Hello,

We film and watch over events, building sites and searches, and our crews lose too much time to battery changes. We'd like a portable ground station with its own camera quadcopter, fed through a tether, that one person carries from the van and has in the air within minutes. We expect to take 100 a year.

The aircraft must hold 60 m for two hours on the station's own energy, and climb and sink at 1.8 m/s. Its 8K camera should look from 30° up to straight down and pan 90° to either side. We also want to fly it free on the battery packs we own: 52 x 38 mm in section, with a 3 x 2 mm key rib on top. For that it should fold without tools.

Station and aircraft together may weigh 16 kg, without the lid. The closed footprint may be 550 x 550 mm. We already have the lid: it seals on a rim of 444 x 430 mm outside with 24 mm corners, leaves 140 mm of height above that rim, and is held at six points: the middle of the front and rear, and 130 mm either side of the middle on both flanks. The aircraft travels under it.

Crews work on dry ground, in dust, up to 35 °C. We don't fly in rain, but water that gets in must run out. If ground power fails at full height, the aircraft must come down under its own control. A cut or unplugged tether must go dead at once, and there must be a stop that nobody has to reach past a rotor for. We'd change worn tethers ourselves, without dismantling the station.

This is a professional tool in the upper middle of the market: cost matters, but reliability matters more.

We build in our own workshop, with printers, mills, lathes, sheet-metal tools, a paint booth and an electronics bench, and have regular suppliers for plastics moulding of all kinds, castings, extrusions, springs, rubber, composites and surface treatment.

Regards

The designer's answer:

**Two hours at 60 m**

The aircraft with its power unit comes to 1.1 kg and 60 m of thin tether to 0.27 kg. With 2 N of reel pull, the rotors lift (1.1 + 0.27) x 9.81 + 2 = 15.4 N, about 4 N each. I budget 280 W at the station's batteries, so two hours need 560 Wh. Two packs of 22.2 V and 14 Ah hold 622 Wh, or 2.2 hours, and weigh 3.5 kg.

Two loads size the rest. At full thrust the aircraft pulls the tether's end with 20 N. Carried by hand without its lid, 14.1 kg puts 138 N on the handle, so I take 140 N.

**Power through a thin tether**

Battery voltage straight up the tether is the simple way. Four rotors at their rating take 13.2 V x 34 A = 450 W, which is 20 A at 22.2 V. Losing only a tenth over 120 m of copper allows 0.11 ohm, so 19 mm² a core and 20 kg of copper. That can't fly.

At 400 V the line carries at most 1.5 A. Two 26 AWG cores, 65 m long, have about 17 ohm and drop 26 V, and the 2 mm tether stays light. The price is an isolated 600 W converter in the case, a second one in the air, and a dangerous voltage. The line therefore floats. A guard fuses both poles and watches their insulation, and the controller cuts the line when its current stops for 50 ms.

**A power unit that is also a battery**

Building the airborne converter into the belly would save a housing, but then the aircraft would carry it on free flights too. I put it in a module with the packs' section, 52 x 38 mm with the key rib, which slides into the same bay. Its converter is clamped to a finned aluminium sink with a 40 mm fan.

The module also holds an 11.1 V, 1.3 Ah reserve. Charged to about 86%, it has 12.4 Wh, which lasts 2.7 minutes even at 280 W. Sinking 60 m at 1.8 m/s takes 33 seconds.

**Fitting a drum into 142 mm**

Between tray and deck there are 142 mm. An upright drum would suit the flat case, but the reel is 154 mm over its side plates, so its axis lies across. The core is 90 mm in diameter and 80 mm wide. The lead is 65 m long: five layers of forty turns hold 62 m, six turns on a sixth layer hold 2.1 m, and 0.9 m lie outside the drum. Seven turns stay on when 62.1 m are out, and about fourteen at 60 m. The winding reaches 111 mm and the flanges 130 mm.

On the innermost layer, 20 N at 46 mm is 0.92 N m. Driven directly, a motor of 0.0955 N m/A would need 9.6 A. Through a 20 to 60 tooth belt it gives 0.0955 x 3.5 x 3 x 0.95 = 0.95 N m at its 30-second limit of 3.5 A. The drum's 380 rpm gives 1.83 m/s there.

A brake would hold the drum without current, but would snatch the aircraft if the station died. I leave it out: a dead reel pays out.

**Keeping the tether taut and in order**

Controlling the pull by motor current alone leaves no slack store while the drum changes speed. Instead the tether wraps half round a sprung pulley on a 60 mm slide, which stores 120 mm, or 67 ms at full speed. The spring's 2.2 to 9 N gives half that in the tether, and a magnetic sensor tells the controller where the slide stands.

A stepper with an 8 mm lead screw lays the tether 2 mm a turn over 78 mm. A reversing screw geared to the drum would need no motor, but fixes the pitch for good. All three tether pulleys have a 32 mm pitch diameter, sixteen times the tether, and walls 0.7 mm from their rims, so that a slack tether can't slip off.

**The box under an existing lid**

A folded aluminium box would need welded and dressed corners to meet the lid's rounded rim. An injection tool for so large a tub can't be recovered on 100 a year. Rotational moulding in HDPE gives the 5 mm wall, rim, latch channels and handle recess in one piece. Ribs in the floor carry a 2 mm aluminium tray with reel, batteries and electronics on it, so most of the chassis is built on the bench.

The deck is 3 mm aluminium in two panels. The front one comes off with two screws to reach the batteries. Two filtered 80 mm fans blow in through the rear one, and the air leaves round the deck's edge. Four 8 mm drains at the floor's edge let water out. In the flat floor smooth ground would close them, so they are drilled at 25° through its rounded edge, where they open 0.6 to 4 mm above the ground.

**An aircraft that travels with its arms open**

The rotors stand 228 mm apart from front to rear and the propellers measure 229 mm, so their discs would touch. Smaller propellers would need more power for the same lift. I set the front motors 49 mm higher instead. The module is the tallest point, 122 mm over the deck.

Each arm folds on a bought hinge cartridge whose detent holds 0.6 N m against a rotor reaction of 0.18 N m. The tether hangs from a yoke under the belly, so its plug carries no pull. A 100 N snatch bends the yoke's 15 x 5.2 mm strap with 100 x 78 / 4 / 67.6 = 29 MPa.

Shells, arms, legs and gimbal arms are sintered from PA12 powder. Moulding would make them cheaper each, but needs a tool for every shape. The reel's side plates are laser-cut aluminium with bored bearing seats, because they hold bearings in line.

**Stopping, wiring and cooling**

The stop sits in the contactor's coil circuit and cuts tether and drives without software. A separate tether switch leaves the reel winding while the aircraft lands on its reserve. All the station's controls are in the rear wall, more than 100 mm below the rotors. The boards stand under the bulkhead's flange, away from the vents. The tether's jacket stands 200 °C, and a sensor under the winding sounds an alarm at 110 °C.

**Building and changing the tether**

Latches, handle and switches go into the tub first. Reel, tensioner, converter and board wall are screwed to the tray, which is lowered in and held by six screws from below. Batteries and deck follow.

A new tether is threaded from outside, inner end first. With the rear panel lifted, its clamp and terminal are reached from above and through a window in the reel's left plate.

**Check against the brief**

- 60 m: met on a straight tether. Of the 65 m lead, 2 m stay on the drum and 0.9 m lie in the case and at the aircraft, which leaves 65 - 2 - 0.9 = 62.1 m; a 62 m lead would miss by about 1 m. Wind bows the tether and takes more, so whether the 2.1 m to spare are enough is to be tested in wind; the drum's flanges have room for a longer lead.
- 1.8 m/s: 1.83 m/s by calculation on the slowest layer, which leaves little to take up slack; to be tested.
- Two hours: 2.2 by calculation; to be tested, also with cold and aged packs. Below 560 / 622 = 90% of their capacity they miss, so larger packs or an age for replacing them must be fixed before release.
- In the air within minutes: the aircraft travels plugged in with its arms open, but the start is still to be timed.
- Footprint: met, about 491 x 477 mm over latches and stop against 550 x 550.
- Mass: 14.1 kg estimated against 16; to be weighed. The handle's 140 N leaves out the lid, so it is to be tested with the lid on. For jerks, handle, pins and screws must be worked out for three times the weight, 3 x 138 = 414 N, and three times the lid's.
- Lid: the rim is to size, the six latches stand at the lid's holding points, and the aircraft takes 122 of 140 mm. The moulding's shrinkage is to be tested. Carrying the aircraft under it is missed: nothing on the deck holds it while the case is carried, so the lid needs padding, whose shape has to be worked out from the lid's inside.
- Camera: the module is 8K; travel met, -90° to +30° and 90° either way, but a clear view to the sides is missed: looking sideways it has a front leg and rotor in the picture. Turning the whole aircraft clears the view; is that enough for you?
- Own packs: the bay has 0.3 mm of play a side; fit, contacts and voltage to be tested.
- Folding without tools: met, rear arms first; the detent gives way to 0.6 / 0.135 = 4.4 N by hand at the motor.
- Landing on reserve, and a dead line after a cut: provided; to be tested.
- Stop clear of the rotors: met; it is on the outside of the rear wall, 60 mm up, and the blades turn more than 210 mm up.
- Water runs out: drains are provided, but they open toward the ground, so this is to be tested. On smooth ground they stay open, since they lie in the floor's rounded edge. The vented deck isn't rainproof.
- 35 °C and dust: to be tested.
- Tether change: the reel stays in place and only the rear panel is lifted; handling to be tested.
- Cost: not costed; to be worked out for 100 a year.

The reel is the weak spot. On the outer layer its lever is 55 mm, so it holds only 17.3 N, and an aircraft at full thrust near the ground can draw tether off. Holding it takes 20 x 0.055 = 1.1 N m, so release also needs a stronger motor or a thrust limit near the ground. Full pull is limited to 30 seconds. After the stop is pressed in flight, nothing winds in the slack. A loop in a rotor could drop the aircraft on someone, so the flight controller must land it beside the station when it is on its reserve, on ground that the crew keeps clear, and not sink onto its tether. That setting isn't in the model yet; to be written and tested.

The model that follows has no padding for the lid and no clear view to the sides, and its handle isn't yet worked out for jerks. Next come:

1. Work out the handle and fly the landing with a dead reel; both hold up release.
2. Test the lead's length in wind, pad the lid, fix larger packs or an age for replacing them, and choose a stronger reel motor or a thrust limit near the ground; release waits for these too.
3. Hear your answer on the camera; release waits for it, since you asked for 90° to either side.

design.py (build123d, millimetres) builds the pieces and their assembly, and ends with product, the parts list, where each made piece names the folder of its shop programs. Its other words: bodies: what moves as one, the first standing still; joins: how the copies of a body hold; joints: a tree, each at 0 in the pose drawn; stops: copies that meet at the end of a range; couples: gears, screws, belts and cables; springs: their two ends; cables: drawn only; order: each copy with the way it comes from, and how far; show: about six seconds of the product at work; yearly: how many are made in a year; spec: the ratings, loads, sizes and flows of such a product; drives: what moves each axis; tools: tool points with their payload; balances: it walks, flies, swims or balances; unit: two parts of one bought reducer or screw. Part 1 of 5:

FILE: design.py
import functools
import math
from bisect import bisect
from itertools import accumulate

from build123d import *


# ---------------------------------------------------------------- sizes: case
CASE_W, CASE_L, CASE_R = 482, 468, 42
WALL = 5
FOOT_R, SHOULDER_R, EDGE_R, ROOT_R = 21, 9, 6, 3
SHOULDER_Z, DECK_Z = 154, 162
DRAFT, CORE_DRAFT, RIB_DRAFT = 1, 2, 30  # walls; flanks of channels and recess; flanks of the floor's ribs, up which it rides as it shrinks
RIM_W, RIM_L, RIM_R = 444, 430, 24  # the tongue on which the lid seals; the lid itself is left out
CHANNEL_W, CHANNEL_DEEP, CHANNEL_Y = 52, 10, 130  # latch channels
PAD_W, PAD_Z, PAD_BACK, PAD_R = 75, 161, 10.6, 10  # raised pad over each channel
RECESS_W, RECESS_Z, RECESS_DEEP, RECESS_R = 164, 98, 25, 22
RIB_H, GROOVE_W = 10, 54
RIB_Y, RIB_W, RIB_L = 145, 40, 320
TRIM = 16  # the moulding's cap, cut off above the rim
CHARGE_PORT, SWITCHES, STOP_BUTTON, PORT_D = (90, 80), [(-56, 60), (-56, 100)], (0, 60), 16
DRAIN_X, DRAIN_SLANT, DRAIN_D = 150, 25, 8  # through the floor's rounded edge, so that smooth ground can't close them and they also run when the case is carried
LATCH_Z, LATCH_W, LATCH_L, LATCH_OUT, LATCH_BASE = 143, 28, 47, 7.5, 4.5
LATCH_SCREW_Z = (-10, -21)  # under the flap's pivot
WALL_Y = -CASE_L / 2 + RECESS_DEEP  # floor of the handle's recess
HANDLE_W, HANDLE_ARM, HANDLE_R, HANDLE_LOW, HANDLE_KNEE = 136, 16, 7, 5, 57
HANDLE_Y, HANDLE_Z, HANDLE_FRONT = -221, 79, -235
LUG_W, LUG_Z, BASE_Z = 13, (65, 86), (64, 95)
BAR_Z, BAR_GROOVE, DIMPLE_Z, DIMPLE_D = HANDLE_Z - 4, (2.5, 1.2), 38, 5
HANDLE_BOLTS = [(x, z) for x in (-44.5, 44.5) for z in (70,)] + [(x, 84) for x in (-24, 24)]
HANDLE_PIN, BACKING_T = (5, 28), 3

# ---------------------------------------------------------------- sizes: deck
DECK_W, DECK_L, DECK_T, DECK_R = 416, 400, 3, 12
EDGE_BREAK = 0.4  # round both faces of the panels, and on top of the vents
SEAM_Y, SEAM_GAP = -36, 1
NOTCH_W, NOTCH_L, NOTCH_R = 24, 19, 8
VENTS, VENT_D, VENT_SLOT, VENT_PITCH, VENT_COUNT = [(-141, 27), (-141, 120)], 76, 3, 6, 13
VENT_SLOTS = [(u, round(2 * math.sqrt(VENT_D ** 2 / 4 - u * u))) for u in ((k - VENT_COUNT // 2) * VENT_PITCH for k in range(VENT_COUNT))]  # place and length
FAN, FAN_T, FAN_PITCH, FILTER_T = 80, 25, 71.5, 1  # 80 mm fan, holes on a 71.5 square
EXIT_X, EXIT_Y = -45, 42
SURROUND_W, SURROUND_L, SURROUND_RIM, SURROUND_H, WELL = 44, 66, 8, 2, 13
LABEL_W, LABEL_L, LABEL_T, LABEL_Y = 102, 34, 0.5, -165
FRONT_SCREWS = [(-80, -55), (80, -55)]
SEAM_SCREWS = [(-191, -24), (-80, -17), (80, -17), (191, -24)]
M3_CLEAR, M4_CLEAR, M5_CLEAR, SINK_D = 3.4, 4.5, 5.5, 6.7
CLINCH = {3: (4.2, 6.3, 1.5), 4: (5.4, 7.9, 2), 5: (6.4, 8.7, 2)}  # shank, body, height
STANDOFF_D, M4_WASHER, LEAD_IN = 4.2, (4.3, 9, 0.8), 0.5

# ---------------------------------------------------------------- sizes: chassis
SHEET, BEND_R = 2, 2
TRAY_W, TRAY_L, TRAY_LIP = 400, 394, 14
TRAY_Z = RIB_H + WALL
FLOOR = TRAY_Z + SHEET
UNDER_DECK = DECK_Z - DECK_T
TRAY_BOLTS = [(x, y) for x in (-130, 130) for y in (-RIB_Y, -15, RIB_Y)]
BRACKET_W, BRACKET_LEG, BRACKET_HOLE, BRACKET_PITCH, BRACKET_Y = 28, 20, 12, 14, 193
BRACKET_X = {1: 178, -1: 160}  # rear, front
BULKHEAD_Y, BULKHEAD_FOOT, BULKHEAD_TOP = -66, 24, 56
BULKHEAD_BOLTS, ACCESS_D = [(x, -52) for x in (-185, -48, 143, 185)], 8  # driven from above, through the top flange
GROMMET, GROMMET_D, GROMMET_SIZE = (137, 130), 20, (15, 25, 2)
LINE_FUSE, CHARGE_FUSE_AT, REEL_FUSE_AT, CONTROL_FUSE_AT = (36, 18, 14), (40, 114), (86, 58), (160, 68)
CLIP, CLIP_WINDOW, CLIP_X, CLIP_Y, CLIP_Z = (14, 14, 9.3), (10.4, 6.3), 172, 46, (131, 45, 110)  # signals on the left plate; 400 V and charge lead on a bracket
BOARD_W, BOARD_L, BOARD_T, BOARD_HOLE, BOARD_INSET, BOARD_Z, BOARD_STAND = 110, 70, 1.6, 3.2, 5, 90, 10
CONTROL_X, DRIVER_X = -115, 20
# Where each plug stands on its board, from the board's middle.
CONTROL_PLUGS = {"power": (-38, 27), "system switch": (-26, 28), "tether switch": (-14, 27), "stop": (-2, 27), "coil": (10, 27), "fan 1": (22, 27), "fan 2": (34, 27),
                 "encoder": (-38, -27), "converter": (-22, -27), "slider": (-7, -27), "home": (5, -27), "winding": (17, -27), "link": (-48, 0)}
DRIVER_PLUGS = {"power": (-34, 26), "motor": (-8, -27), "stepper": (28, -27), "link": (48, 0)}
CONTACTOR_X, CONTACTOR_Z, FUSE_Z, LUG_PITCH = 118, 75, 135, 56  # the main fuse lies on the batteries' side, under the front panel
GUARD, GUARD_AT = (24, 44, 30), (-110, 179)
BATTERY, BATTERY_X, BATTERY_Y, BATTERY_POST, PAD_T = (170, 80, 85), 85.2, -130, (52, 20), 5
CRADLE_H, CRADLE_BOLT_Y, PAD_SQUEEZE = 25, 18, 1.5
STRAP_W, STRAP_FOOT = 30, 18
CONVERTER, CONVERTER_AT, CONVERTER_PITCH = (150, 80, 55), (-118, 122), (140, 66)

# ---------------------------------------------------------------- sizes: reel
TETHER_D = 2
PLATE_T, PLATE_Y, PLATE_TOP = 8, (-12, 190), 150
REEL_X0, REEL_X1 = 14, 152  # inner faces of the side plates
DRUM_X, DRUM_Y, DRUM_Z = 102, 125, 88
CORE_D, CORE_WALL, CORE_L, WOUND_D = 90, 3, 80, 108
FLANGE_D, FLANGE_T, FLANGE_HUB, TIE_R = 130, 4, 12, 32
SHAFT_D, JOURNAL_D, SHAFT_BORE, SHAFT_BORE_L, SHAFT_FLAT = 15, 12, 8, 38, 0.5
MAIN_BEARING, BEARING_SEAT, BEARING_LIP, END_PLAY = (12, 28, 8), 6.5, 24, 0.2  # bearing 6001
BEARING_BORE = MAIN_BEARING[1] - 0.01  # 28 N7; both rings are tight, so the bearings are C3
SHAFT_X0, SHAFT_X1 = -12, REEL_X1 + BEARING_SEAT
SHOULDER_X0 = REEL_X0 - BEARING_SEAT + MAIN_BEARING[2]
SHOULDER_X1 = SHAFT_X1 - MAIN_BEARING[2] - END_PLAY
PIN_X, FEED_X, FEED_D = DRUM_X - CORE_L / 2 + FLANGE_HUB / 2, 126, 5
# The tether's inner end comes out through the left flange, where a saddle clamps its aramid and a terminal joins it to the slip ring.
ANCHOR_R, ANCHOR_PAD, SADDLE, SADDLE_PITCH, SADDLE_GROOVE = 47, 3, (8, 17, 3), 10, (2.2, 1.6)
FEED_SLOT, FEED_ANGLE, TERMINAL, TERMINAL_TURN, WINDOW_R = (18, 3), 52, (14, 12, 8), 45, 26
HEAT_SENSOR, HEAT_SENSOR_Y, HOME_SENSOR, HOME_SENSOR_AT = (12, 12, 8), 135, (12, 8, 8), (40, 103)
CORE_PIN, CORE_PIN_AT = (3, 8), 6  # keys the core to the driven flange
SPACERS, SPACER_D, SPACER_TAP = [(-3, 28), (182, 40), (62, 141)], 10, 12
FOOT_Y, FOOT_TAP = (45, 180), 10
BELT_PITCH, BELT_TEETH, BELT_W, SMALL_TEETH, LARGE_TEETH = 2, 100, 6, 20, 60  # GT2
BELT_CENTRES, BELT_ANGLE = 58.61, 45
PULLEY_X, PULLEY_HUB, PULLEY_L = 4, 7, 16
FLAT_SPAN, JOURNAL_OVER = (PULLEY_X - PULLEY_HUB - 0.5, PULLEY_X + 0.5), 0.008  # the journals are 12 k5
MOTOR_Y = DRUM_Y - BELT_CENTRES * math.cos(math.radians(BELT_ANGLE))
MOTOR_Z = DRUM_Z - BELT_CENTRES * math.sin(math.radians(BELT_ANGLE))
MOTOR_D, MOTOR_L, MOTOR_SHAFT, MOTOR_BOLT_R, MOTOR_SLOT, MOTOR_PASS = 46, 30, 5, 12.5, 2, 12
MOTOR_WAYS = range(BELT_ANGLE, 360, 90)  # no screw lies under the belt
ENCODER_D, READER_OFF, READER_PITCH = 41, 38, 28
SLIP_D, SLIP_FLANGE, SLIP_BOLT_R = 22, 44.5, 17.5  # capsule slip ring, three holes on 35
WIND_Y, WIND_Z, ROD_Z, ROD_D, WIND_TRAVEL = 30, 84, 118, 8, 78
NEMA, NEMA_PITCH, NEMA_PILOT, LEAD, LEAD_L, NUT_R, NUT_GRIP = 42.3, 31, 22, 8, 150, 8, 12  # NEMA 17, Tr8 x 8
SHEAVE_PITCH, SHEAVE_D, SHEAVE_W, SHEAVE_LIP, SHEAVE_GROOVE = 32, 36, 7, 11, 3
SHEAVE_BEARING, LAND_D, LAND_H = (4, 13, 5), 6.8, 2  # bearing 624
SHEAVE_SEAT, CABLE_Z = SHEAVE_BEARING[1] - 0.06, 44
KEEPER_GAP, KEEPER_T = 0.7, 2.5
SHEAVE_Y = EXIT_Y - SHEAVE_PITCH / 2
CARRIAGE_X, CARRIAGE_SPAN, GUIDE_Y = DRUM_X - SHEAVE_PITCH / 2, (-10, 24), 48
EYELET, STOP_Z, STOP_NOSE, HOME_FLAG = (4, 8, 6), 103, 20, (4, 6)
SLIDER_X, SLIDER_TRAVEL, SLIDER_HALF, MAGNET_X = -165, 60, 19, 11
RAIL_L, RAIL_H, RAIL_TOP, RAIL_PITCH, BLOCK_HOLES = 100, 4.8, 8, 15, (8, 12)  # miniature rail 7
RAIL_X = SLIDER_X + SLIDER_TRAVEL / 2
BASE_X, BASE_Y, BASE_T, BASE_PAD = (-198, -40), (-2, 58), 6, 0.5
BASE_BOLTS = [(-190, 50), (-110, 13), (-48, 6)]
BUFFER = (6, 3)
SPRING_Y, SPRING_Z, SPRING_D, SPRING_WIRE, SPRING_X, SPRING_L = 5, 34, 9, 0.7, -193, 58
SPRING_COILS, SPRING_FREE, HOOK_WALL, HOOK_OVER = 38, 42, 2, 3
SENSOR_X, SENSOR_Y, SENSOR_PITCH = -124, 42, 92

# ---------------------------------------------------------------- sizes: aircraft, from the deck under its middle
AIRCRAFT_X = 6
FLIGHT = 60000  # the height to be held
SKIN, SPLIT_Z, TAIL_Y = 1.6, 62, 78
# Rows: y, half width, bottom, top, fullness, height of the widest line.
UPPER_ROWS = [(-128, 38.5, 69.5, 89.5, (3, 3), 78), (-102, 40, 67, 96, (2.7, 3), 78), (-84, 41, 63, 100, (2.6, 3), 77), (-64, 41.5, 52, 101.5, (2.5, 3), 76), (-32, 36, 45, 102, (2.6, 3.5), 76),
              (-10, 36, 44, 102.5, (2.8, 4), 76), (20, 37.5, 44, 104.5, (3.4, 4), 76), (52, 37.5, 44, 105.5, (4, 4), 76), (TAIL_Y, 32, 44, 102, (4, 4), 76)]
HUMP_ROWS = [(-20, 25, 86, 107, 2.3, 96), (10, 26, 86, 108, 2.5, 96), (42, 25, 87, 109, 3, 97), (72, 21, 88, 107.5, 3, 97)]
LOWER_ROWS = [(-71, 37, 26, 80, 4.5, SPLIT_Z), (-55, 37.5, 24, 80, 4.5, SPLIT_Z), (-30, 35.5, 23, 80, 4.5, SPLIT_Z), (0, 35.5, 23, 80, 4.5, SPLIT_Z), (30, 37, 23, 80, 4.5, SPLIT_Z), (55, 36.5, 24, 80, 4.5, SPLIT_Z), (TAIL_Y, 31.6, 30, 80, 4.5, SPLIT_Z)]
NOSE_ROUND, SCOOP = 12, (23.5, 9.8)
EYE_X, EYE_Y, EYE_Z, EYE_D, VISOR_BACK = 29.5, -125, 79, 9, -116
LIP_ANGLE = 25  # the lips over and under the visor end behind each eye along this slant, where they are still 0.8 thick
SIDE_EYES, SIDE_EYE_X = [(15, 96.5), (52, 97)], 34
DOWN_EYES, DOWN_EYE_Z = [(-10, -50), (10, -50)], 23
SHELL_BOLTS = [(x, y) for x in (-30.5, 30.5) for y in (-25, 34)]
SPIGOT, SHELL_SEAT, SHELL_CLEAR = (4.4, 1.2), 3.2, 2.9
SPIGOT_SEAT, SPIGOT_FREE = 4.8, 5.4  # one spigot in a round seat and one in a slot locate the shells on each other; the other two stand free
PILOT, TAP_CLEAR = 1.7, 2.5  # for 2.2 mm tapping screws
FRONT_HINGE, FRONT_MOTOR = (37, -60, 70), (161, -114, 84)
REAR_HINGE, REAR_MOTOR = (42, 56, 24), (165, 114, 35)
FOLD, BARREL_D, ARM_HALF, ARM_WALL = 105, 17, 5.5, 1.3
# Rows along an arm, from its hinge: x, half width, bottom, top.
FRONT_ARM_ROWS = [(0, ARM_HALF, 0.4, 22), (35, ARM_HALF, 0.5, 21.6), (96, 5, 0.8, 20.4), (105, 5, 0.8, 19), (117, 5, 0.6, 13.8), (128, 5, 0.6, 13.4)]
REAR_ARM_ROWS = [(0, ARM_HALF, 0.4, 19), (35, ARM_HALF, 0, 18.8), (96, 5, -2, 17.6), (105, 5, -2.2, 16.4), (117, 5, -2.4, 10.8), (128, 5, -2.4, 10.4)]
LUG_T, HINGE_BOSS, HINGE_H, HINGE_EARS = 5.3, 10, 10, [(-11, -4), (-11, 4)]  # hinge cartridge
SPINDLE_D, COLLAR_D, COLLAR_Z, STOP_ANGLE = 6, 8, -6, 15
# A screw through the hollow spindle draws the arm down a square taper: full thrust, 1 N m, presses on its flanks with 9 MPa.
STUB, STUB_R, STUB_TAPER, STUB_TIGHT, ARM_NUT, ARM_NUT_Z = 8, 2, 4, 0.06, (5.5, 1.5), 12
WIRE_Z, WIRE_SLOT = 15.8, (6, 3.6)
POD_D, POD_H, POD_TOP, LAMP = 27, 14, 2.5, (10, 9)
ROTOR_BOLT_R, LEG_BOLT_Y = 7, 10.2
LEG_CAP, LEG_TOP, LEG_END, LEG_LEAN, PAD = 2.5, (14, 14), (9, 9.5), 4, (8, 2)
BELL_D, BELL_TOP, SEAT_Z = 28.5, 16.5, 21
HUB_H, HUB_PIN, BLADE_ROOT = 8, 10, 4.3
# Blade sections: x, leading edge, trailing edge, thickness, pitch, droop.
BLADE_ROWS = [(3, 3, -3, 3.4, 0, 0), (10, 4, -5, 3, 7, 0), (22, 6, -13, 2.2, 22, 1.5), (34, 7, -17, 1.9, 22, 2.5), (60, 7, -14, 1.5, 15, 2.8), (85, 5.5, -10, 1.2, 10, 3.4), (99, 3, -7.5, 1, 8, 4), (104.5, -1, -5, 0.8, 8, 4.2)]
BLADES_POINT = (85, 97, -94, -90)  # front left, front right, rear left, rear right
BLADES_STOWED = (218, -38, -2, -178)
YAW_Y, CAMERA_Y, CAMERA_Z, BALL_R, BALL_FLAT, BALL_CAP, BEZEL_D, LENS_D = -90, -99, 40, 18, 14, 13, 24, 17
GIMBAL_MOTOR, GIMBAL_BOLT, GIMBAL_ARM, GIMBAL_BORE = (18, 8), 5, 4, 3.4
NOSE_FLOOR, DAMPER_H, MOUNT_T = 66, 6, 2
MOUNT_BOLTS = [(x, y) for x in (-22.5, 22.5) for y in (-101.5, -67)]
DAMPERS = [(x, YAW_Y + y) for x in (-13, 13) for y in (-8.5, 8.5)]
ROLL_Y = -68.5  # foot of the roll motor
LINER_Y, CHIN_Y, CHIN_HALF, CHIN_TOP = -59, -61, 30, 40  # the floor under the gimbal is cut back for the pitch motor's sweep
SINK_W, SINK_Y, SINK_Z, SINK_T, FIN_H, FIN_T, FIN_PITCH, FINS = 48, (-41, 49), 27.5, 2.5, 3, 1.5, 5, 7
SINK_BOLTS = [(x, y) for x in (-20.3, 20.3) for y in (-36.5, 44.5)]
MAIN_BOLTS = [(-12.5, -15.5), (12.5, -15.5), (2.5, 33)]
# The flight controller's keyed sockets (x, y, width, length): battery; gimbal, gauge and receiver; then on each side front cameras, side cameras, front arm, rear arm.
MAIN_SOCKETS = [(0, -23, 9, 6), (0.9, -28.8, 10.4, 4), *[(s * x, *rest) for s in (-1, 1) for x, *rest in ((8.8, -29, 5, 3.8), (16, -20.2, 4, 3.6), (15.2, -25.2, 5.6, 5), (15.2, 35, 5.6, 5.4))]]
YOKE_X, YOKE_Z, YOKE_BOLTS, YOKE_T = 37, 31.5, (-52, 0), 4
YOKE_Y, YOKE_STRAP = (0, 15), (16.3, 21.5)
HOOK_Y, HOOK_Z, HOOK_D, HOOK_HOLE, HOOK_T = 7.5, 14.5, 9.6, 3.2, 4  # the eye under the centre of mass
LINK_L, LINK_W, LINK_WIRE = 14, 8.5, 1.5  # along the wire's middle
GRIP_D, GRIP_OFF, GRIP_SPAN, BOOT_L = 6, 6.5, (10, 24), 16  # from the yoke's eye
RECEIVER_Y, RECEIVER_Z = -50, 95
BAY_HALF, BAY_Z, BAY_Y, BAY_PLAY, BAY_LEAD, OVERTRAVEL = 26, (53, 91), -16, 0.3, 0.8, 0.5  # battery bay
BAY_RAIL_X, KEY_X, KEY_H = 12, (4, 7), 2  # top rails, and the rib that lets the module in one way up only
BARB, CATCH_T, CATCH_ROOT = 1.2, 2.6, 48  # each button lets go at 5 N and 1.8 mm
CONNECTOR, BLADES, EAR_W, EAR_T, EAR_X, PLUG_SUNK = (30, 6, 6), (22, 4, 2), 43, 1.6, 18.3, 2
MODULE_HALF, MODULE_Y, MODULE_Z, MODULE_CHIN, MODULE_WALL = 28, (98, 140), (52, 121), (106, 73), 1.8
NUB = (6, 5, 1)  # on the housing's top edge
COVER_T, COVER_BOLTS, SLEEVE_BOLTS = 2, [(-21, 115), (21, 115)], [(-20.5, 59), (20.5, 59)]
COVER_WINDOW, COVER_WAY = (98.5, 32, 13), (66.5, 18, 11)  # height of the middle, width, height
# Four screws clamp cover, brick, foil and sink, all metal. 0.026 m2 of fins at 35 W/m2 K, foil and air give 1.5 K/W: 22 K in hover (15 W), 42 K at full power (28 W).
BRICK, BRICK_Z, BRICK_PITCH, FOIL_T = (50, 7.2, 32), 93, (43.4, 26), 0.2
COOLER_W, COOLER_T, COOLER_FIN, COOLER_FINS, COOLER_PITCH = 50, 3.5, (38, 0.5, 17), 19, 2
INLET, INLETS, INLET_PITCH = (16, 3), 8, 4.5
SMALL_FAN, SMALL_FAN_T, SMALL_FAN_PITCH, SMALL_FAN_Z = 40, 10, 32, 94.5
BUTTON_Y, BUTTON_Z, BUTTON_D, BUTTON_L = 112, 68.5, 8, 12  # the module's power button, on its far side
CELL_PLUGS = {"converter": (-12, 32), "reserve": (12, 32), "fan": (0, 32), "cells": (-13, 24), "button": (-3, 23), "aircraft": (0, -33), "gauge": (15, -33)}
CELL_BOARD, CELL_BOARD_Z, RESERVE = (48, 76, 1.2), 85.4, (33, 72, 20)


# ================================================================ features
X, Y, Z = Vector(1, 0, 0), Vector(0, 1, 0), Vector(0, 0, 1)
LOW = (Align.CENTER, Align.CENTER, Align.MIN)


def frame(at, z=Z, x=None):
    return Location(Plane(at, x_dir=x, z_dir=z))


def boss(d, starts, way, length, mode=Mode.ADD):
    """Round bosses on the piece that is being built."""
    add([Solid.make_cylinder(d / 2, length, Plane(p, z_dir=way)) for p in starts], mode=mode)


def bore(d, starts, way, length):
    """Holes in the piece that is being built."""
    boss(d, starts, way, length, Mode.SUBTRACT)


def lead_in(d, starts, way):
    """Chamfers at the mouths of holes of that diameter."""
    add([Solid.make_cone(d / 2 + LEAD_IN, d / 2, LEAD_IN, Plane(p, z_dir=way)) for p in starts], mode=Mode.SUBTRACT)


def block(xs, ys, zs, mode=Mode.ADD):
    """A block between two values of x, of y and of z."""
    (x0, x1), (y0, y1), (z0, z1) = sorted(xs), sorted(ys), sorted(zs)
    add(Solid.make_box(x1 - x0, y1 - y0, z1 - z0, Plane((x0, y0, z0))), mode=mode)


def pocket(xs, ys, zs):
    block(xs, ys, zs, Mode.SUBTRACT)


def countersink(spots, top):
    """Countersinks for ISO 10642 M3."""
    add([Solid.make_cone(SINK_D / 2, M3_CLEAR / 2, (SINK_D - M3_CLEAR) / 2, Plane((x, y, top), z_dir=-Z)) for x, y in spots], mode=Mode.SUBTRACT)


def level(spots, z):
    return [(x, y, z) for x, y in spots]


def polar(r, angles, about=(0, 0)):
    return [(about[0] + r * math.cos(math.radians(a)), about[1] + r * math.sin(math.radians(a))) for a in angles]


def corners(w, l, about=(0, 0)):
    return [(about[0] + i * w / 2, about[1] + j * l / 2) for i in (-1, 1) for j in (-1, 1)]


def turned(profile):
    """A body of revolution about z through the points (radius, z)."""
    with BuildPart() as part:
        with BuildSketch(Plane.XZ):
            Polygon(*profile, align=None)
        revolve(axis=Axis.Z)
    return part.part


def tube(bore_d, d, z0, z1):
    return turned([(bore_d / 2, z0), (d / 2, z0), (d / 2, z1), (bore_d / 2, z1)])


def folded(line, length):
    """Sheet that is bent along the middle line through the points (y, z), and lies evenly about x = 0."""
    with BuildPart() as part:
        with BuildSketch(Plane.YZ):
            with BuildLine():
                FilletPolyline(*line, radius=BEND_R + SHEET / 2)
            trace(line_width=SHEET)
        extrude(amount=length / 2, both=True)
    return part.part


def section(x, y0, y1, z0, z1, n, mid, side):
    """The outline across X at x, widest at the height mid. n: 2 an ellipse, 6 nearly square; above and below."""
    y, half, edges = (y0 + y1) / 2, (y1 - y0) / 2, []
    for high, power in zip((z1 - mid, z0 - mid), n):
        turns = [k * math.pi / 400 for k in range(401)]
        rise = [abs(math.sin(t)) ** (2 / power) if 0 < k < 400 else 0 for k, t in enumerate(turns)]
        fine = [Vector(x, y + half * math.copysign(abs(math.cos(t)) ** (2 / power), math.cos(t)), mid + high * r) for t, r in zip(turns, rise)]
        run = [0, *accumulate((b - a).length for a, b in zip(fine, fine[1:]))]
        spots = [(bisect(run, s := run[-1] * k / 12) - 1, s) for k in range(1, 12)]
        points = [fine[0], *(fine[i] + (fine[i + 1] - fine[i]) * ((s - run[i]) / (run[i + 1] - run[i])) for i, s in spots), fine[-1]]
        ways = [Vector(0, 0, way * high).normalized() * (run[-1] / 12) for way in (1, -1)]
        edges.append(Edge.make_spline(points, ways, parameters=list(range(13)), scale=False))
    return Wire([edges[side < 0], Edge.make_line((x, y0, mid), (x, y1, mid))] if side else edges)


def even(rows, count):
    """Rows at even steps, on curves that pass through the given ones and never overshoot them."""
    steps = [math.hypot(b[0] - a[0], max(abs(v - u) for u, v in zip(a[1:4], b[1:4]))) for a, b in zip(rows, rows[1:])]
    rates = [[(v - u) / h for u, v in zip(a, b)] for a, b, h in zip(rows, rows[1:], steps)]
    slopes = [rates[0], *([2 * p * q / (p + q) if p * q > 0 else 0 for p, q in zip(a, b)] for a, b in zip(rates, rates[1:])), rates[-1]]
    out = []
    for i in range(count):
        s, k = i * sum(steps) / (count - 1), 0
        while k < len(steps) - 1 and s > steps[k]:
            s, k = s - steps[k], k + 1
        t, h = s / steps[k], steps[k]
        out.append([(1 + 2 * t) * (1 - t) ** 2 * a + t * (1 - t) ** 2 * h * p + t * t * (3 - 2 * t) * b + t * t * (t - 1) * h * q for a, b, p, q in zip(rows[k], rows[k + 1], slopes[k], slopes[k + 1])])
    return out


def lofted(rows, wall=0.0, nose=0.0, side=0, count=16, at=Plane.XY):
    """A smooth solid along X through rows (x, half width, bottom, top, fullness, widest line).
    nose rounds its first end over that depth; with wall it is the room inside, which runs 1 past an open end; side -1 is the half under the widest line."""
    rows = [(*r, 5, (r[2] + r[3]) / 2)[:6] for r in rows]
    rows = [[x, half - wall, z0 + wall, z1 - wall, *(n if isinstance(n, tuple) else (n, n)), mid - side * bool(wall)] for x, half, z0, z1, n, mid in rows]
    if wall:
        rows[0][0] += wall if nose else -1
        rows[-1][0] += 1
    if nose:
        x, half, z0, z1, above, below, mid = rows[0]
        tip = [(f, 1 - (1 - f) ** 4 * 1.3) for f in (0.12, 0.2, 0.3, 0.4, 0.5, 0.6, 0.7, 0.8, 0.87, 0.93, 0.97, 0.99, 1)]
        rows[:1] = [[x + (nose - wall) * (1 - math.sqrt(1 - f * f)), half * f, mid + (z0 - mid) * g, mid + (z1 - mid) * g, above, below, mid] for f, g in tip]
    return Solid.make_loft([at * section(x, -half, half, z0, z1, (above, below), mid, side) for x, half, z0, z1, above, below, mid in even(rows, count)])


# ================================================================ standard parts
HEADS = {"ISO4762": {1.6: (3, 1.6, 1.5), 2: (3.8, 2, 1.5), 2.5: (4.5, 2.5, 2), 3: (5.5, 3, 2.5), 4: (7, 4, 3)},
         "ISO7380": {2.5: (4.7, 1.4, 1.5), 3: (5.7, 1.65, 2), 4: (7.6, 2.2, 2.5), 5: (9.5, 2.75, 3)},
         "ISO10642": {3: (6.7, 1.86, 2)}, "TAPPING": {2.2: (4.2, 1.8, 1.5), 2.9: (5.5, 2.4, 2)}}  # head, its height, key


@functools.cache
def make_screw(name):
    kind, size = name.split()
    d, length = map(float, size.lstrip("M").split("x"))
    r, (head, high, key) = d / 2, HEADS[kind][d]
    tip = [(0, -length), (0.1 * d, -length), (r, 0.8 * d - length)] if kind == "TAPPING" else [(0, -length), (0.38 * d, -length), (r, 0.12 * d - length)]
    top = {"ISO10642": [(r, -high), (head / 2, 0), (0, 0)], "ISO4762": [(r, 0), (head / 2, 0), (head / 2, 0.9 * high), (0.45 * head, high), (0, high)]}
    crown = top.get(kind, [(r, 0), (head / 2, 0), (head / 2, 0.2 * high), (0.42 * head, 0.6 * high), (0.28 * head, high), (0, high)])
    with BuildPart() as screw:
        add(turned(tip + crown))
        with BuildSketch(Plane.XY.offset(crown[-1][1])):
            RegularPolygon(key / 2, 6, major_radius=False)
        extrude(amount=-0.55 * high, mode=Mode.SUBTRACT)
    return screw.part


@functools.cache
def make_nut(d, flats, high):
    with BuildPart() as nut:
        with BuildSketch():
            RegularPolygon(flats / 2, 6, major_radius=False)
            Circle(d / 2, mode=Mode.SUBTRACT)
        extrude(amount=high)
    return nut.part


@functools.cache
def make_lock_nut(d, flats, hexagon, high):
    with BuildPart() as nut:
        add(make_nut(d, flats, hexagon))
        add(turned([(d / 2, hexagon), (0.47 * flats, hexagon), (0.4 * flats, high), (d / 2, high)]))
    return nut.part


@functools.cache
def make_clinch_nut(d):
    shank, body, high = CLINCH[d]
    return turned([(d / 2, -0.9), (shank / 2, -0.9), (shank / 2, 0), (body / 2, 0), (body / 2, high), (d / 2, high)])


@functools.cache
def make_sleeve(bore_d, d, z0, z1):
    """Washers, inserts, standoffs, pins, pads and magnets."""
    return tube(bore_d, d, z0, z1)


@functools.cache
def make_bush(bore_d, d, length, flange, thick):
    """Flanged bushes and eyelets: the flange stands on z = 0, the body goes down."""
    return turned([(bore_d / 2, -length), (d / 2, -length), (d / 2, 0), (flange / 2, 0), (flange / 2, thick), (bore_d / 2, thick)])


@functools.cache
def make_bearing_ring(size, outer):
    d, outside, width = size
    middle = d + 0.32 * (outside - d)
    if not outer:
        return tube(d, middle, 0, width)
    r = middle / 2 + 0.05
    return turned([(r, 0.3), (0.42 * outside, 0.3), (0.42 * outside, 0), (outside / 2, 0), (outside / 2, width), (0.42 * outside, width), (0.42 * outside, width - 0.3), (r, width - 0.3)])


def make_fan_frame(side, thick, pitch, hole):
    """The air leaves past the struts, toward -z."""
    with BuildPart() as fan:
        for z in (0, thick - 4):
            with BuildSketch(Plane.XY.offset(z)):
                RectangleRounded(side, side, side / 20)
            extrude(amount=4)
        Cylinder(side / 2 - 0.3, thick, align=LOW)
        bore(0.95 * side, [(0, 0, 0)], Z, thick)
        bore(hole, level(corners(pitch, pitch), 0), Z, thick)
        Cylinder(0.22 * side, thick / 8, align=LOW)
        Box(0.97 * side, side / 25, thick / 8, align=LOW)
        Box(side / 25, 0.97 * side, thick / 8, align=LOW)
        Cylinder(side / 8, 0.7 * thick, align=LOW)
    return fan.part


def make_fan_rotor(side, thick):
    with BuildPart() as rotor:
        add(turned([(side / 8 + 0.05, thick / 8 + 0.3), (0.22 * side, thick / 8 + 0.3), (0.22 * side, 0.9 * thick), (0, 0.9 * thick), (0, 0.7 * thick + 0.05), (side / 8 + 0.05, 0.7 * thick + 0.05)]))
        with PolarLocations(0.315 * side, 7):
            with Locations((0, 0, 0.53 * thick)):
                Box(0.27 * side, 0.2 * side, 0.8, rotation=(40, 0, 0))
    return rotor.part


def make_panel_part(d, length, flange, high, face):
    """A switch or socket with a threaded body behind its flange."""
    return turned([(0, -length), (d / 2, -length), (d / 2, 0), (flange / 2, 0), (flange / 2, high - 0.5), (flange / 2 - 0.7, high), (face / 2, high), (face / 2, high - 0.6), (0, high - 0.6)])


def make_stop_button():
    return turned([(0, -22), (PORT_D / 2, -22), (PORT_D / 2, 0), (11, 0), (11, 5), (7, 5), (7, 9), (14.5, 9), (14.5, 12.5), (11, 14.5), (0, 15)])


def make_fan_filter():
    with BuildPart() as mesh:
        with BuildSketch():
            RectangleRounded(FAN, FAN, FAN / 20)
            with Locations(*corners(FAN_PITCH, FAN_PITCH)):
                Circle(M4_CLEAR / 2, mode=Mode.SUBTRACT)
        extrude(amount=FILTER_T)
        bore(VENT_D, [(0, 0, FILTER_T)], -Z, FILTER_T - 0.3)
    return mesh.part


# ================================================================ case
# Each latch channel: origin on the wall's outer face at the floor, +y into the case.
CHANNELS = [Location((0, -CASE_L / 2, 0)), Location((0, CASE_L / 2, 0), 180), *[Location((s * CASE_W / 2, y, 0), 90 * s) for s in (-1, 1) for y in (-CHANNEL_Y, CHANNEL_Y)]]


def leaning(y, z):
    """The walls' draft, about a line along x."""
    return Pos(0, y, z) * Rot(DRAFT, 0, 0) * Pos(0, -y, -z)


WALLS = [channel * leaning(0, SHOULDER_Z) for channel in CHANNELS]
RECESS = leaning(WALL_Y, HANDLE_Z)


def mould_core(width, at_z, top, y, t, r=0):
    """A core of the mould in front of y, of that width at at_z and wider toward the floor, grown by t."""
    half = [(width / 2 + t + (at_z - z) * math.tan(math.radians(CORE_DRAFT)), z) for z in (-FOOT_R, top + t)]
    with BuildPart() as core:
        with BuildSketch(Plane.XZ.offset(-y - t)) as outline:
            Polygon(*half, *[(-x, z) for x, z in half[::-1]], align=None)
            if r:
                fillet(outline.vertices().group_by(Axis.Y)[-1], r + t)
        extrude(amount=2 * RECESS_DEEP)
        back = core.edges().group_by(Axis.Y)[-1]
        fillet([e for e in back if e.center().Z > 0 and (r or e.center().Z < top)], ROOT_R + t)
    return core.part


def tub_hollows(t):
    """Latch channels and handle recess, grown by t."""
    with BuildPart() as cut:
        with Locations(RECESS):
            add(mould_core(RECESS_W, RECESS_Z, RECESS_Z, WALL_Y, t, RECESS_R))
        with Locations(*WALLS):
            add(mould_core(CHANNEL_W, SHOULDER_Z, DECK_Z + 1, CHANNEL_DEEP, t))
    return cut.part


def tub_ribs(t):
    """The three ribs that rise from the floor and carry the tray, grown by t."""
    grow = t * math.tan(math.radians(45 - RIB_DRAFT / 2))
    with BuildPart() as ribs:
        for y, length, width in ((-RIB_Y, RIB_L, RIB_W), (RIB_Y, RIB_L, RIB_W), (0, CASE_W + 60, GROOVE_W)):
            spread = grow + (2 * RIB_H + t) * math.tan(math.radians(RIB_DRAFT))
            with BuildSketch(Plane.XY.offset(-RIB_H)):
                with Locations((0, y)):
                    RectangleRounded(length + 2 * spread, width + 2 * spread, 14 + spread)
            extrude(amount=2 * RIB_H + t, taper=RIB_DRAFT)
        fillet(ribs.edges().group_by(Axis.Z)[-1], EDGE_R + t)
    return ribs.part


def tub_bowl(t):
    """The tub up to its shoulder, moved in by t."""
    inset = t * (1 + math.tan(math.radians(DRAFT)))
    with BuildPart() as bowl:
        with BuildSketch(Plane.XY.offset(t)):
            RectangleRounded(CASE_W - 2 * inset, CASE_L - 2 * inset, CASE_R - inset)
        extrude(amount=SHOULDER_Z - 2 * t)
        draft(bowl.faces().sort_by(Axis.Z)[1:-1], Plane.XY.offset(SHOULDER_Z - t), -DRAFT)
        fillet(bowl.edges().group_by(Axis.Z)[0], FOOT_R - t)
        fillet(bowl.edges().group_by(Axis.Z)[-1], SHOULDER_R - t)
        add(tub_hollows(t), mode=Mode.SUBTRACT)
        fillet(bowl.edges(Select.NEW), EDGE_R - 0.85 * t)
        add(tub_ribs(t), mode=Mode.SUBTRACT)
        fillet(bowl.edges(Select.NEW), EDGE_R - 0.85 * t)
    return bowl.part


def pad_plan(t):
    """A pad seen from above, moved in by t; its ends run into the neck at 45 degrees."""
    end, front = PAD_W / 2 - t * math.tan(math.radians(22.5)), PAD_BACK + t
    with BuildSketch() as plan:
        Polygon((-end, front), (end, front), (end + 20, front + 20), (end + 20, front + 30), (-end - 20, front + 30), (-end - 20, front + 20), align=None)
        fillet(plan.vertices().sort_by(Axis.Y)[:4], PAD_R - t)
    return plan.sketch


@functools.cache
def tub_outside():
    """The moulding's outer face, with the cap that closes its neck."""
    low = Plane.XY.offset(SHOULDER_Z - 2 * SHOULDER_R)
    with BuildPart() as pad:
        with BuildSketch(low):
            add(pad_plan(0))
        extrude(amount=PAD_Z - low.origin.Z)
        fillet(pad.edges().group_by(Axis.Z)[-1], EDGE_R)
    with BuildPart() as form:
        with BuildSketch(low):
            RectangleRounded(RIM_W, RIM_L, RIM_R)
        extrude(amount=DECK_Z + TRIM - low.origin.Z)
        fillet(form.edges().group_by(Axis.Z)[-1], EDGE_R)
        add(tub_bowl(0))
        with Locations(*CHANNELS):
            add(pad.part)
    return form.part


def tub_ledge(z, pads):
    """The wall under the ledge at height z, which the melt rounds where it meets neck and pads."""
    with BuildPart() as ledge:
        with BuildSketch(Plane.XY.offset(z - WALL - 0.1)) as plan:
            RectangleRounded(RIM_W - 2 * WALL, RIM_L - 2 * WALL, RIM_R - WALL)
            if pads:
                with Locations(*CHANNELS):
                    add(pad_plan(WALL))
                on_neck = [v for v in plan.vertices() if min(abs(abs(v.X) - RIM_W / 2 + WALL), abs(abs(v.Y) - RIM_L / 2 + WALL)) < 0.01]
                fillet([v for v in on_neck if abs(abs(v.X) - abs(v.Y)) > 30], WALL + 1.5)
            opening = plan.sketch_local
            Rectangle(CASE_W, CASE_L)
            add(opening, mode=Mode.SUBTRACT)
        extrude(amount=40)
        fillet(ledge.faces().sort_by(Axis.Z)[0].inner_wires()[0].edges(), WALL + 0.2)
    return ledge.part


@functools.cache
def tub_room():
    """What the melt leaves free inside the moulding."""
    neck = (CASE_W - RIM_W) / 2
    pad_end = PAD_W / 2 + neck - PAD_BACK
    with BuildPart() as hollow:
        with BuildSketch(Plane.XY.offset(SHOULDER_Z - WALL)):
            add(pad_plan(WALL - 0.3))
        extrude(amount=PAD_Z - SHOULDER_Z + 0.3)
        chamfer(hollow.edges().group_by(Axis.Z)[-1], 2)
    with BuildPart() as cove:
        block((-PAD_W, PAD_W), (PAD_BACK, neck + 1.5), (SHOULDER_Z - 0.3, PAD_Z))
        add(hollow.part, mode=Mode.SUBTRACT)
    with BuildPart() as room:
        with BuildSketch(Plane.XY.offset(SHOULDER_Z - 2 * WALL)):
            RectangleRounded(CASE_W - 2 * CHANNEL_DEEP, CASE_L - 2 * CHANNEL_DEEP, CASE_R - CHANNEL_DEEP)
        extrude(amount=DECK_Z + TRIM + WALL - SHOULDER_Z)
        add(tub_ledge(SHOULDER_Z, True) + tub_ledge(PAD_Z, False), mode=Mode.SUBTRACT)
        add(tub_hollows(WALL + 0.3), mode=Mode.SUBTRACT)
        add(tub_bowl(WALL))
        with Locations(*CHANNELS):  # the melt gathers under each pad, and where it meets channel and shoulder
            add(cove.part, mode=Mode.SUBTRACT)
            with Locations(*[(s * (CHANNEL_W / 2 - 0.6), PAD_BACK, SHOULDER_Z - 3) for s in (-1, 1)]):
                Sphere(WALL + 0.1, rotation=(0, 20, 270), mode=Mode.SUBTRACT)
            for u, v in polar(EDGE_R, (28, 58)):
                with Locations(*[(s * (pad_end - (EDGE_R - u) * math.sqrt(2)), neck, PAD_Z - EDGE_R + v) for s in (-1, 1)]):
                    Sphere(WALL - 0.1, rotation=(0, 0, 270), mode=Mode.SUBTRACT)
    return room.part


# Places in the rear wall, z outward: charge socket, two switches, and the stop, which stands in the latch channel.
PORTS = [WALLS[1] * frame((-x, deep, z), -Y, X) for (x, z), deep in zip((CHARGE_PORT, *SWITCHES, STOP_BUTTON), (0, 0, 0, CHANNEL_DEEP))]
# The drains' mouths at the rear, and their way in, as (y, z); the floor's round begins at ROUND_Y.
ROUND_Y = CASE_L / 2 - (SHOULDER_Z - FOOT_R) * math.tan(math.radians(DRAFT)) - FOOT_R / math.cos(math.radians(DRAFT))
DRAIN_AT, DRAIN_IN = polar(FOOT_R, [DRAIN_SLANT - 90], (ROUND_Y, FOOT_R))[0], polar(1, [DRAIN_SLANT + 90])[0]
# Holes in the tub: a point on the outer face, the way in, the diameter. Their screws are set in sealant; socket and switches bring their own gaskets.
TUB_HOLES = [*[(tuple((w * Pos(0, CHANNEL_DEEP, LATCH_Z + z)).position), tuple(Plane(w).y_dir), M4_CLEAR) for w in WALLS for z in LATCH_SCREW_Z],
             *[(tuple((RECESS * Pos(x, WALL_Y, z)).position), tuple(Plane(RECESS).y_dir), M5_CLEAR) for x, z in HANDLE_BOLTS], *[((x, y, RIB_H), (0, 0, 1), M5_CLEAR) for x, y in TRAY_BOLTS],
             *[(tuple(p.position), tuple(-Plane(p).z_dir), PORT_D + 0.5) for p in PORTS], *[((x, s * DRAIN_AT[0], DRAIN_AT[1]), (0, s * DRAIN_IN[0], DRAIN_IN[1]), DRAIN_D) for x in (-DRAIN_X, DRAIN_X) for s in (-1, 1)]]


def make_tub():
    with BuildPart() as tub:
        add(tub_outside())
        add(tub_room(), mode=Mode.SUBTRACT)
        split(bisect_by=Plane.XY.offset(DECK_Z), keep=Keep.BOTTOM)
        add([Solid.make_cylinder(d / 2, WALL + 2, Plane(Vector(at) - Vector(way), z_dir=way)) for at, way, d in TUB_HOLES], mode=Mode.SUBTRACT)
    return tub.part


def make_latch_base():
    half = LATCH_W / 2
    with BuildPart() as base:
        block((2 - half, half - 2), (0, -LATCH_BASE), (4, -27))
        block((2 - half, half - 2), (0, -LATCH_OUT), (-3.5, 3.5))
        boss(9, [(2 - half, -LATCH_OUT, 0)], X, LATCH_W - 4)
        pocket((-5, 5), (-4, -14), (-6, 6))
        boss(3, [(-half - 0.6, -LATCH_OUT, 0)], X, LATCH_W + 1.2)
        bore(4, [(0, 0, z) for z in LATCH_SCREW_Z], -Y, LATCH_BASE)
    return base.part


def make_latch_flap():
    """The hinged half of a twist latch: sleeve, hooked slide, cam and folded wing."""
    half, face = LATCH_W / 2, -LATCH_OUT - 3.5
    with BuildPart() as flap:
        block((-half, half), (face, face + 1.5), (-6, -38))
        for s in (-1, 1):
            block((s * half, s * (half - 1.8)), (face - 1, face + 7.5), (0, -38))
            boss(9, [(s * half, -LATCH_OUT, 0)], -X * s, 1.8)
        bore(3.1, [(-half, -LATCH_OUT, 0)], X, LATCH_W)
        block((-9, 9), (face, face - 1.5), (-8, 4 - LATCH_L))
        block((-9, 9), (face - 1.5, face + 5), (4 - LATCH_L, 5.5 - LATCH_L))
        boss(14, [(0, face, -21)], -Y, 2.8)
        boss(5, [(0, face, z) for z in (-11, -21, -32)], -Y, 4)
        with BuildSketch(Plane.XZ.offset(-face - 0.2)) as wing:
            Polygon((-half + 1, -20), (-half - 3, -29), (-half - 3, -LATCH_L), (half + 3, -LATCH_L), (half + 3, -29), (half - 1, -20), align=None)
            fillet(wing.vertices().group_by(Axis.Y)[0], 4)
            with Locations((0, -30)):
                Rectangle(LATCH_W - 6, 29.4, mode=Mode.SUBTRACT)
        extrude(amount=2.4)
    return flap.part


def make_handle_base():
    inner, back = HANDLE_W / 2 - HANDLE_ARM - 0.5, HANDLE_Y + HANDLE_R + 0.1
    with BuildPart() as base:
        with BuildSketch(Plane.XZ.offset(-WALL_Y)):
            with Locations((0, sum(BASE_Z) / 2)):
                RectangleRounded(HANDLE_W, BASE_Z[1] - BASE_Z[0], 4)
        extrude(amount=WALL_Y - HANDLE_Y + HANDLE_R + 1)
        pocket((-HANDLE_W, HANDLE_W), (back, HANDLE_FRONT), (0, HANDLE_Z + HANDLE_R + 0.05))  # its ledge stops the handle when level
        block((-inner, inner), (back, HANDLE_Y - HANDLE_R + 1), (BAR_Z, BASE_Z[1] - 1))
        pocket((-inner, inner), (HANDLE_FRONT, HANDLE_Y - HANDLE_R + 2), (BAR_Z + BAR_GROOVE[0], BAR_Z + sum(BAR_GROOVE)))  # sets off the bead along the bar's lower edge
        for s in (-1, 1):
            with BuildSketch(Plane.YZ.offset(s * inner)):
                Polygon((back, LUG_Z[0]), (HANDLE_FRONT, LUG_Z[0]), (HANDLE_FRONT, LUG_Z[1] - 4), (HANDLE_FRONT + 5, LUG_Z[1] + 1), (back, LUG_Z[1] + 1), align=None)
            extrude(amount=LUG_W, dir=(-s, 0, 0))
            bore(HANDLE_PIN[0], [(s * inner, HANDLE_Y, HANDLE_Z)], -X * s, HANDLE_PIN[1] - HANDLE_ARM - 0.5)
            lead_in(HANDLE_PIN[0], [(s * inner, HANDLE_Y, HANDLE_Z)], -X * s)
        bore(6, [(x, WALL_Y, z) for x, z in HANDLE_BOLTS], -Y, 10.5)
    return base.part


def make_handle():
    back, front, inner = HANDLE_Y + HANDLE_R, HANDLE_Y - HANDLE_R, HANDLE_W / 2 - HANDLE_ARM
    with BuildPart() as handle:
        with BuildSketch(Plane.YZ):
            with BuildLine():
                Polyline((front, HANDLE_Z), (front, HANDLE_KNEE + 7), (HANDLE_FRONT, HANDLE_KNEE), (HANDLE_FRONT + 1, HANDLE_LOW), (back - 3, HANDLE_LOW), (back, HANDLE_LOW + 5), (back, HANDLE_Z))
                ThreePointArc((back, HANDLE_Z), (HANDLE_Y, HANDLE_Z + HANDLE_R), (front, HANDLE_Z))
            make_face()
        extrude(amount=HANDLE_W / 2, both=True)
        pocket((-inner, inner), (0, -CASE_L), (0, DECK_Z))
        chamfer(handle.faces().filter_by(Axis.X).edges(), 1)
        with BuildSketch(Plane.YZ) as grip:
            Polygon((HANDLE_FRONT + 1.4, HANDLE_LOW + 20), (HANDLE_FRONT + 1.4, HANDLE_LOW), (back - 3.6, HANDLE_LOW), (back - 0.6, HANDLE_LOW + 5), (back - 0.6, HANDLE_LOW + 20), align=None)
            fillet(grip.vertices().group_by(Axis.Y)[-1], 6)
        extrude(amount=inner + 2, both=True)
        bore(DIMPLE_D, [((HANDLE_W - HANDLE_ARM) / 2, HANDLE_FRONT, DIMPLE_Z)], Y, 1.5)
        bore(HANDLE_PIN[0] + 0.3, [(-HANDLE_W / 2, HANDLE_Y, HANDLE_Z)], X, HANDLE_W)
    return handle.part


def make_backing_plate():
    with BuildPart() as plate:
        with BuildSketch():
            with Locations((0, 77)):
                RectangleRounded(110, 32, 5)
            with Locations(*HANDLE_BOLTS):
                Circle(M5_CLEAR / 2, mode=Mode.SUBTRACT)
        extrude(amount=BACKING_T)
    return plate.part


# ================================================================ deck and chassis
BRACKETS = [Location((x * BRACKET_X[s], s * BRACKET_Y, 0), 90 - 90 * s) for s in (1, -1) for x in (-1, 1)]
BRACKET_BOLTS = [tuple((b * Pos(x, -BRACKET_HOLE)).position)[:2] for b in BRACKETS for x in (-BRACKET_PITCH / 2, BRACKET_PITCH / 2)]
CORNER_SCREWS = [(x * BRACKET_X[1], BRACKET_Y - BRACKET_HOLE) for x in (-1, 1)]
FAN_SCREWS = [p for vent in VENTS for p in corners(FAN_PITCH, FAN_PITCH, vent)]
REAR_SCREWS = SEAM_SCREWS + CORNER_SCREWS
CRADLE_HALF, CRADLE_END = BATTERY[1] / 2 + 0.5 + SHEET, BATTERY_X + BATTERY[0] / 2 + 0.3 + SHEET
STRAP_HALF = CRADLE_HALF + 0.5 + SHEET
STRAP_BOLTS = [(x, BATTERY_Y + s * (STRAP_HALF + STRAP_FOOT - 9)) for x in (-BATTERY_X, BATTERY_X) for s in (-1, 1)]
CRADLE_BOLTS = [(x, BATTERY_Y + CRADLE_BOLT_Y) for x in (-BATTERY_X, BATTERY_X)]

BATTERY_Z = FLOOR + SHEET + PAD_T - PAD_SQUEEZE  # the straps press the packs into their pads
REEL_BOLTS = [(x, y) for x in (REEL_X0 - PLATE_T / 2, REEL_X1 + PLATE_T / 2) for y in FOOT_Y]
CONVERTER_BOLTS = corners(*CONVERTER_PITCH, CONVERTER_AT)
BOARD_HOLES = corners(BOARD_W - 2 * BOARD_INSET, BOARD_L - 2 * BOARD_INSET)
WEB_STANDS = [(x + u, BOARD_Z + v) for x in (CONTROL_X, DRIVER_X) for u, v in BOARD_HOLES] + [(CONTACTOR_X, CONTACTOR_Z + s * LUG_PITCH / 2) for s in (-1, 1)]
FUSE_BOLTS = [(s * LUG_PITCH / 2, FUSE_Z) for s in (-1, 1)]
GUARD_BOLTS = [(GUARD_AT[0] + s * LUG_PITCH / 2, GUARD_AT[1]) for s in (-1, 1)]
MID = SHEET / 2
TRAY_LINE = [(MID - TRAY_L / 2, TRAY_Z + TRAY_LIP), (MID - TRAY_L / 2, TRAY_Z + MID), (TRAY_L / 2 - MID, TRAY_Z + MID), (TRAY_L / 2 - MID, TRAY_Z + TRAY_LIP)]
BULKHEAD_LINE = [(BULKHEAD_Y + BULKHEAD_TOP, UNDER_DECK - MID), (BULKHEAD_Y + MID, UNDER_DECK - MID), (BULKHEAD_Y + MID, FLOOR + MID), (BULKHEAD_Y + BULKHEAD_FOOT, FLOOR + MID)]
BRACKET_LINE = [(-BRACKET_LEG, FLOOR + MID), (-MID, FLOOR + MID), (-MID, UNDER_DECK - MID), (-BRACKET_LEG, UNDER_DECK - MID)]
CRADLE_LINE, CRADLE_END_LINE = ([(MID - half, CRADLE_H), (MID - half, MID), (half - MID, MID), (half - MID, CRADLE_H)] for half in (CRADLE_HALF, CRADLE_END))
CRADLE_L, CRADLE_W = (2 * (half - SHEET - BEND_R - 2) for half in (CRADLE_END, CRADLE_HALF))
STRAP_TOP = BATTERY_Z - FLOOR + BATTERY[2] + MID
STRAP_LINE = [(-STRAP_HALF - STRAP_FOOT, MID), (MID - STRAP_HALF, MID), (MID - STRAP_HALF, STRAP_TOP), (STRAP_HALF - MID, STRAP_TOP), (STRAP_HALF - MID, MID), (STRAP_HALF + STRAP_FOOT, MID)]


def make_front_panel():
    x, y, seam = DECK_W / 2, -DECK_L / 2, SEAM_Y - SEAM_GAP / 2
    half = [(x, seam), (x, y + NOTCH_L), (x - NOTCH_W, y + NOTCH_L), (x - NOTCH_W, y)]  # a finger notch at each front corner
    with BuildPart() as panel:
        with BuildSketch() as outline:
            Polygon(*[(-u, v) for u, v in half], *half[::-1], align=None)
            fillet([v for v in outline.vertices() if v.Y < seam - 1], NOTCH_R)
            with Locations(*FRONT_SCREWS):
                Circle(M3_CLEAR / 2, mode=Mode.SUBTRACT)
        extrude(amount=DECK_T)
        chamfer([edge for face in panel.faces().filter_by(Plane.XY) for edge in face.outer_wire().edges()], EDGE_BREAK)
        countersink(FRONT_SCREWS, DECK_T)
    return panel.part


def make_rear_panel():
    seam = SEAM_Y + SEAM_GAP / 2
    with BuildPart() as panel:
        with BuildSketch() as outline:
            with Locations((0, seam)):
                Rectangle(DECK_W, DECK_L / 2 - seam, align=(Align.CENTER, Align.MIN))
            fillet(outline.vertices().group_by(Axis.Y)[-1], DECK_R)
            for u, length in VENT_SLOTS:
                with Locations(*[(x + u, y) for x, y in VENTS]):
                    SlotOverall(length, VENT_SLOT, rotation=90, mode=Mode.SUBTRACT)
            with Locations((EXIT_X, EXIT_Y)):
                RectangleRounded(SURROUND_W - 2 * SURROUND_RIM + 4.4, SURROUND_L - 2 * SURROUND_RIM + 4.4, 4, mode=Mode.SUBTRACT)
            with Locations(*REAR_SCREWS, *FAN_SCREWS):
                Circle(M3_CLEAR / 2, mode=Mode.SUBTRACT)
        extrude(amount=DECK_T)
        vents = [edge for edge in panel.edges().group_by(Axis.Z)[-1] if any(math.dist(tuple(edge.center())[:2], vent) < VENT_D / 2 + 1 for vent in VENTS)]
        chamfer(vents + [edge for face in panel.faces().filter_by(Plane.XY) for edge in face.outer_wire().edges()], EDGE_BREAK)
        countersink(REAR_SCREWS + FAN_SCREWS, DECK_T)
    return panel.part


def make_label():
    with BuildPart() as label:
        with BuildSketch():
            RectangleRounded(LABEL_W, LABEL_L, 3)
        extrude(amount=LABEL_T)
    return label.part


def make_surround():
    """The rim and collar of the tether's exit."""
    w, l = SURROUND_W - 2 * SURROUND_RIM, SURROUND_L - 2 * SURROUND_RIM
    with BuildPart() as surround:
        with BuildSketch():
            RectangleRounded(SURROUND_W, SURROUND_L, 4)
        extrude(amount=SURROUND_H)
        chamfer(surround.edges().group_by(Axis.Z)[-1], 0.8)
        with BuildSketch():
            RectangleRounded(w + 4, l + 4, 4)
        extrude(amount=-DECK_T - 2)
        with BuildSketch(Plane.XY.offset(SURROUND_H)):
            RectangleRounded(w, l, 2)
        extrude(amount=-WELL, mode=Mode.SUBTRACT)
    return surround.part


def make_exit_cup():
    """The dark well under the surround, which carries the exit eyelet."""
    w, l = SURROUND_W - 2 * SURROUND_RIM + 4.2, SURROUND_L - 2 * SURROUND_RIM + 4.2
    with BuildPart() as cup:
        with BuildSketch():
            RectangleRounded(w + 8, l + 8, 8)
        extrude(amount=-WELL)
        with BuildSketch():
            RectangleRounded(w, l, 4.1)
        extrude(amount=EYELET[2] - WELL, mode=Mode.SUBTRACT)
        bore(EYELET[1] + 0.1, [(0, 0, 0)], -Z, WELL)
        lead_in(EYELET[1] + 0.1, [(0, 0, EYELET[2] - WELL)], -Z)
    return cup.part


def make_tray():
    with BuildPart() as tray:
        add(folded(TRAY_LINE, TRAY_W))
        for d, spots in ((CLINCH[5][0], TRAY_BOLTS), (CLINCH[4][0], STRAP_BOLTS + CRADLE_BOLTS), (CLINCH[3][0], BULKHEAD_BOLTS),
                         (STANDOFF_D, BASE_BOLTS + CONVERTER_BOLTS + GUARD_BOLTS), (M3_CLEAR, BRACKET_BOLTS), (M4_CLEAR, REEL_BOLTS)):
            bore(d, level(spots, TRAY_Z), Z, SHEET)
        with BuildSketch(Plane.XY.offset(TRAY_Z)):
            with Locations((83, 75)):
                RectangleRounded(110, 70, 10)  # lightening window under the drum
        extrude(amount=SHEET, mode=Mode.SUBTRACT)
    return tray.part


def make_bulkhead():
    with BuildPart() as bulkhead:
        add(folded(BULKHEAD_LINE, TRAY_W))
        bore(CLINCH[3][0], level(FRONT_SCREWS + SEAM_SCREWS, UNDER_DECK - SHEET), Z, SHEET)
        bore(M3_CLEAR, level(BULKHEAD_BOLTS, FLOOR), Z, SHEET)
        bore(ACCESS_D, level(BULKHEAD_BOLTS, UNDER_DECK - SHEET), Z, SHEET)
        bore(CLINCH[3][0], [(x, BULKHEAD_Y, z) for x, z in FUSE_BOLTS], Y, SHEET)
        bore(STANDOFF_D, [(x, BULKHEAD_Y, z) for x, z in WEB_STANDS], Y, SHEET)
        bore(GROMMET_D, [(GROMMET[0], BULKHEAD_Y, GROMMET[1])], Y, SHEET)
        with BuildSketch(Plane.XY.offset(UNDER_DECK)):
            with Locations(VENTS[0]):
                RectangleRounded(FAN + 4, FAN + 4, 2)  # room for the front fan
        extrude(amount=-SHEET, mode=Mode.SUBTRACT)
    return bulkhead.part


def make_deck_bracket():
    with BuildPart() as bracket:
        add(folded(BRACKET_LINE, BRACKET_W))
        bore(CLINCH[3][0], [(-BRACKET_PITCH / 2, -BRACKET_HOLE, FLOOR), (BRACKET_PITCH / 2, -BRACKET_HOLE, FLOOR), (0, -BRACKET_HOLE, UNDER_DECK - SHEET)], Z, SHEET)
    return bracket.part


def make_battery_cradle():
    with BuildPart() as cradle:
        add(folded(CRADLE_LINE, CRADLE_L))
        add(folded(CRADLE_END_LINE, CRADLE_W), rotation=(0, 0, 90))
        bore(M4_CLEAR, [(x, y - BATTERY_Y, 0) for x, y in CRADLE_BOLTS], Z, SHEET)
        bore(11, [(x, y - BATTERY_Y, 0) for x, y in TRAY_BOLTS if y == -RIB_Y], Z, SHEET)
    return cradle.part


def make_battery_strap():
    with BuildPart() as strap:
        add(folded(STRAP_LINE, STRAP_W))
        bore(M4_CLEAR, [(0, y - BATTERY_Y, 0) for x, y in STRAP_BOLTS[:2]], Z, SHEET)
    return strap.part


def make_battery_pad():
    with BuildPart() as pad:
        with BuildSketch():
            RectangleRounded(BATTERY[0] - 6, BATTERY[1] - 6, 5)
            with Locations((0, CRADLE_BOLT_Y)):
                Circle(5, mode=Mode.SUBTRACT)
        extrude(amount=PAD_T)
    return pad.part


def make_battery():
    with BuildPart() as pack:
        Box(*BATTERY, align=LOW)
        fillet(pack.edges(), 4)
        with Locations(*[(s * BATTERY_POST[0], BATTERY_POST[1], BATTERY[2]) for s in (-1, 1)]):
            Box(16, 8, 8, align=LOW)  # XT60 sockets
    return pack.part
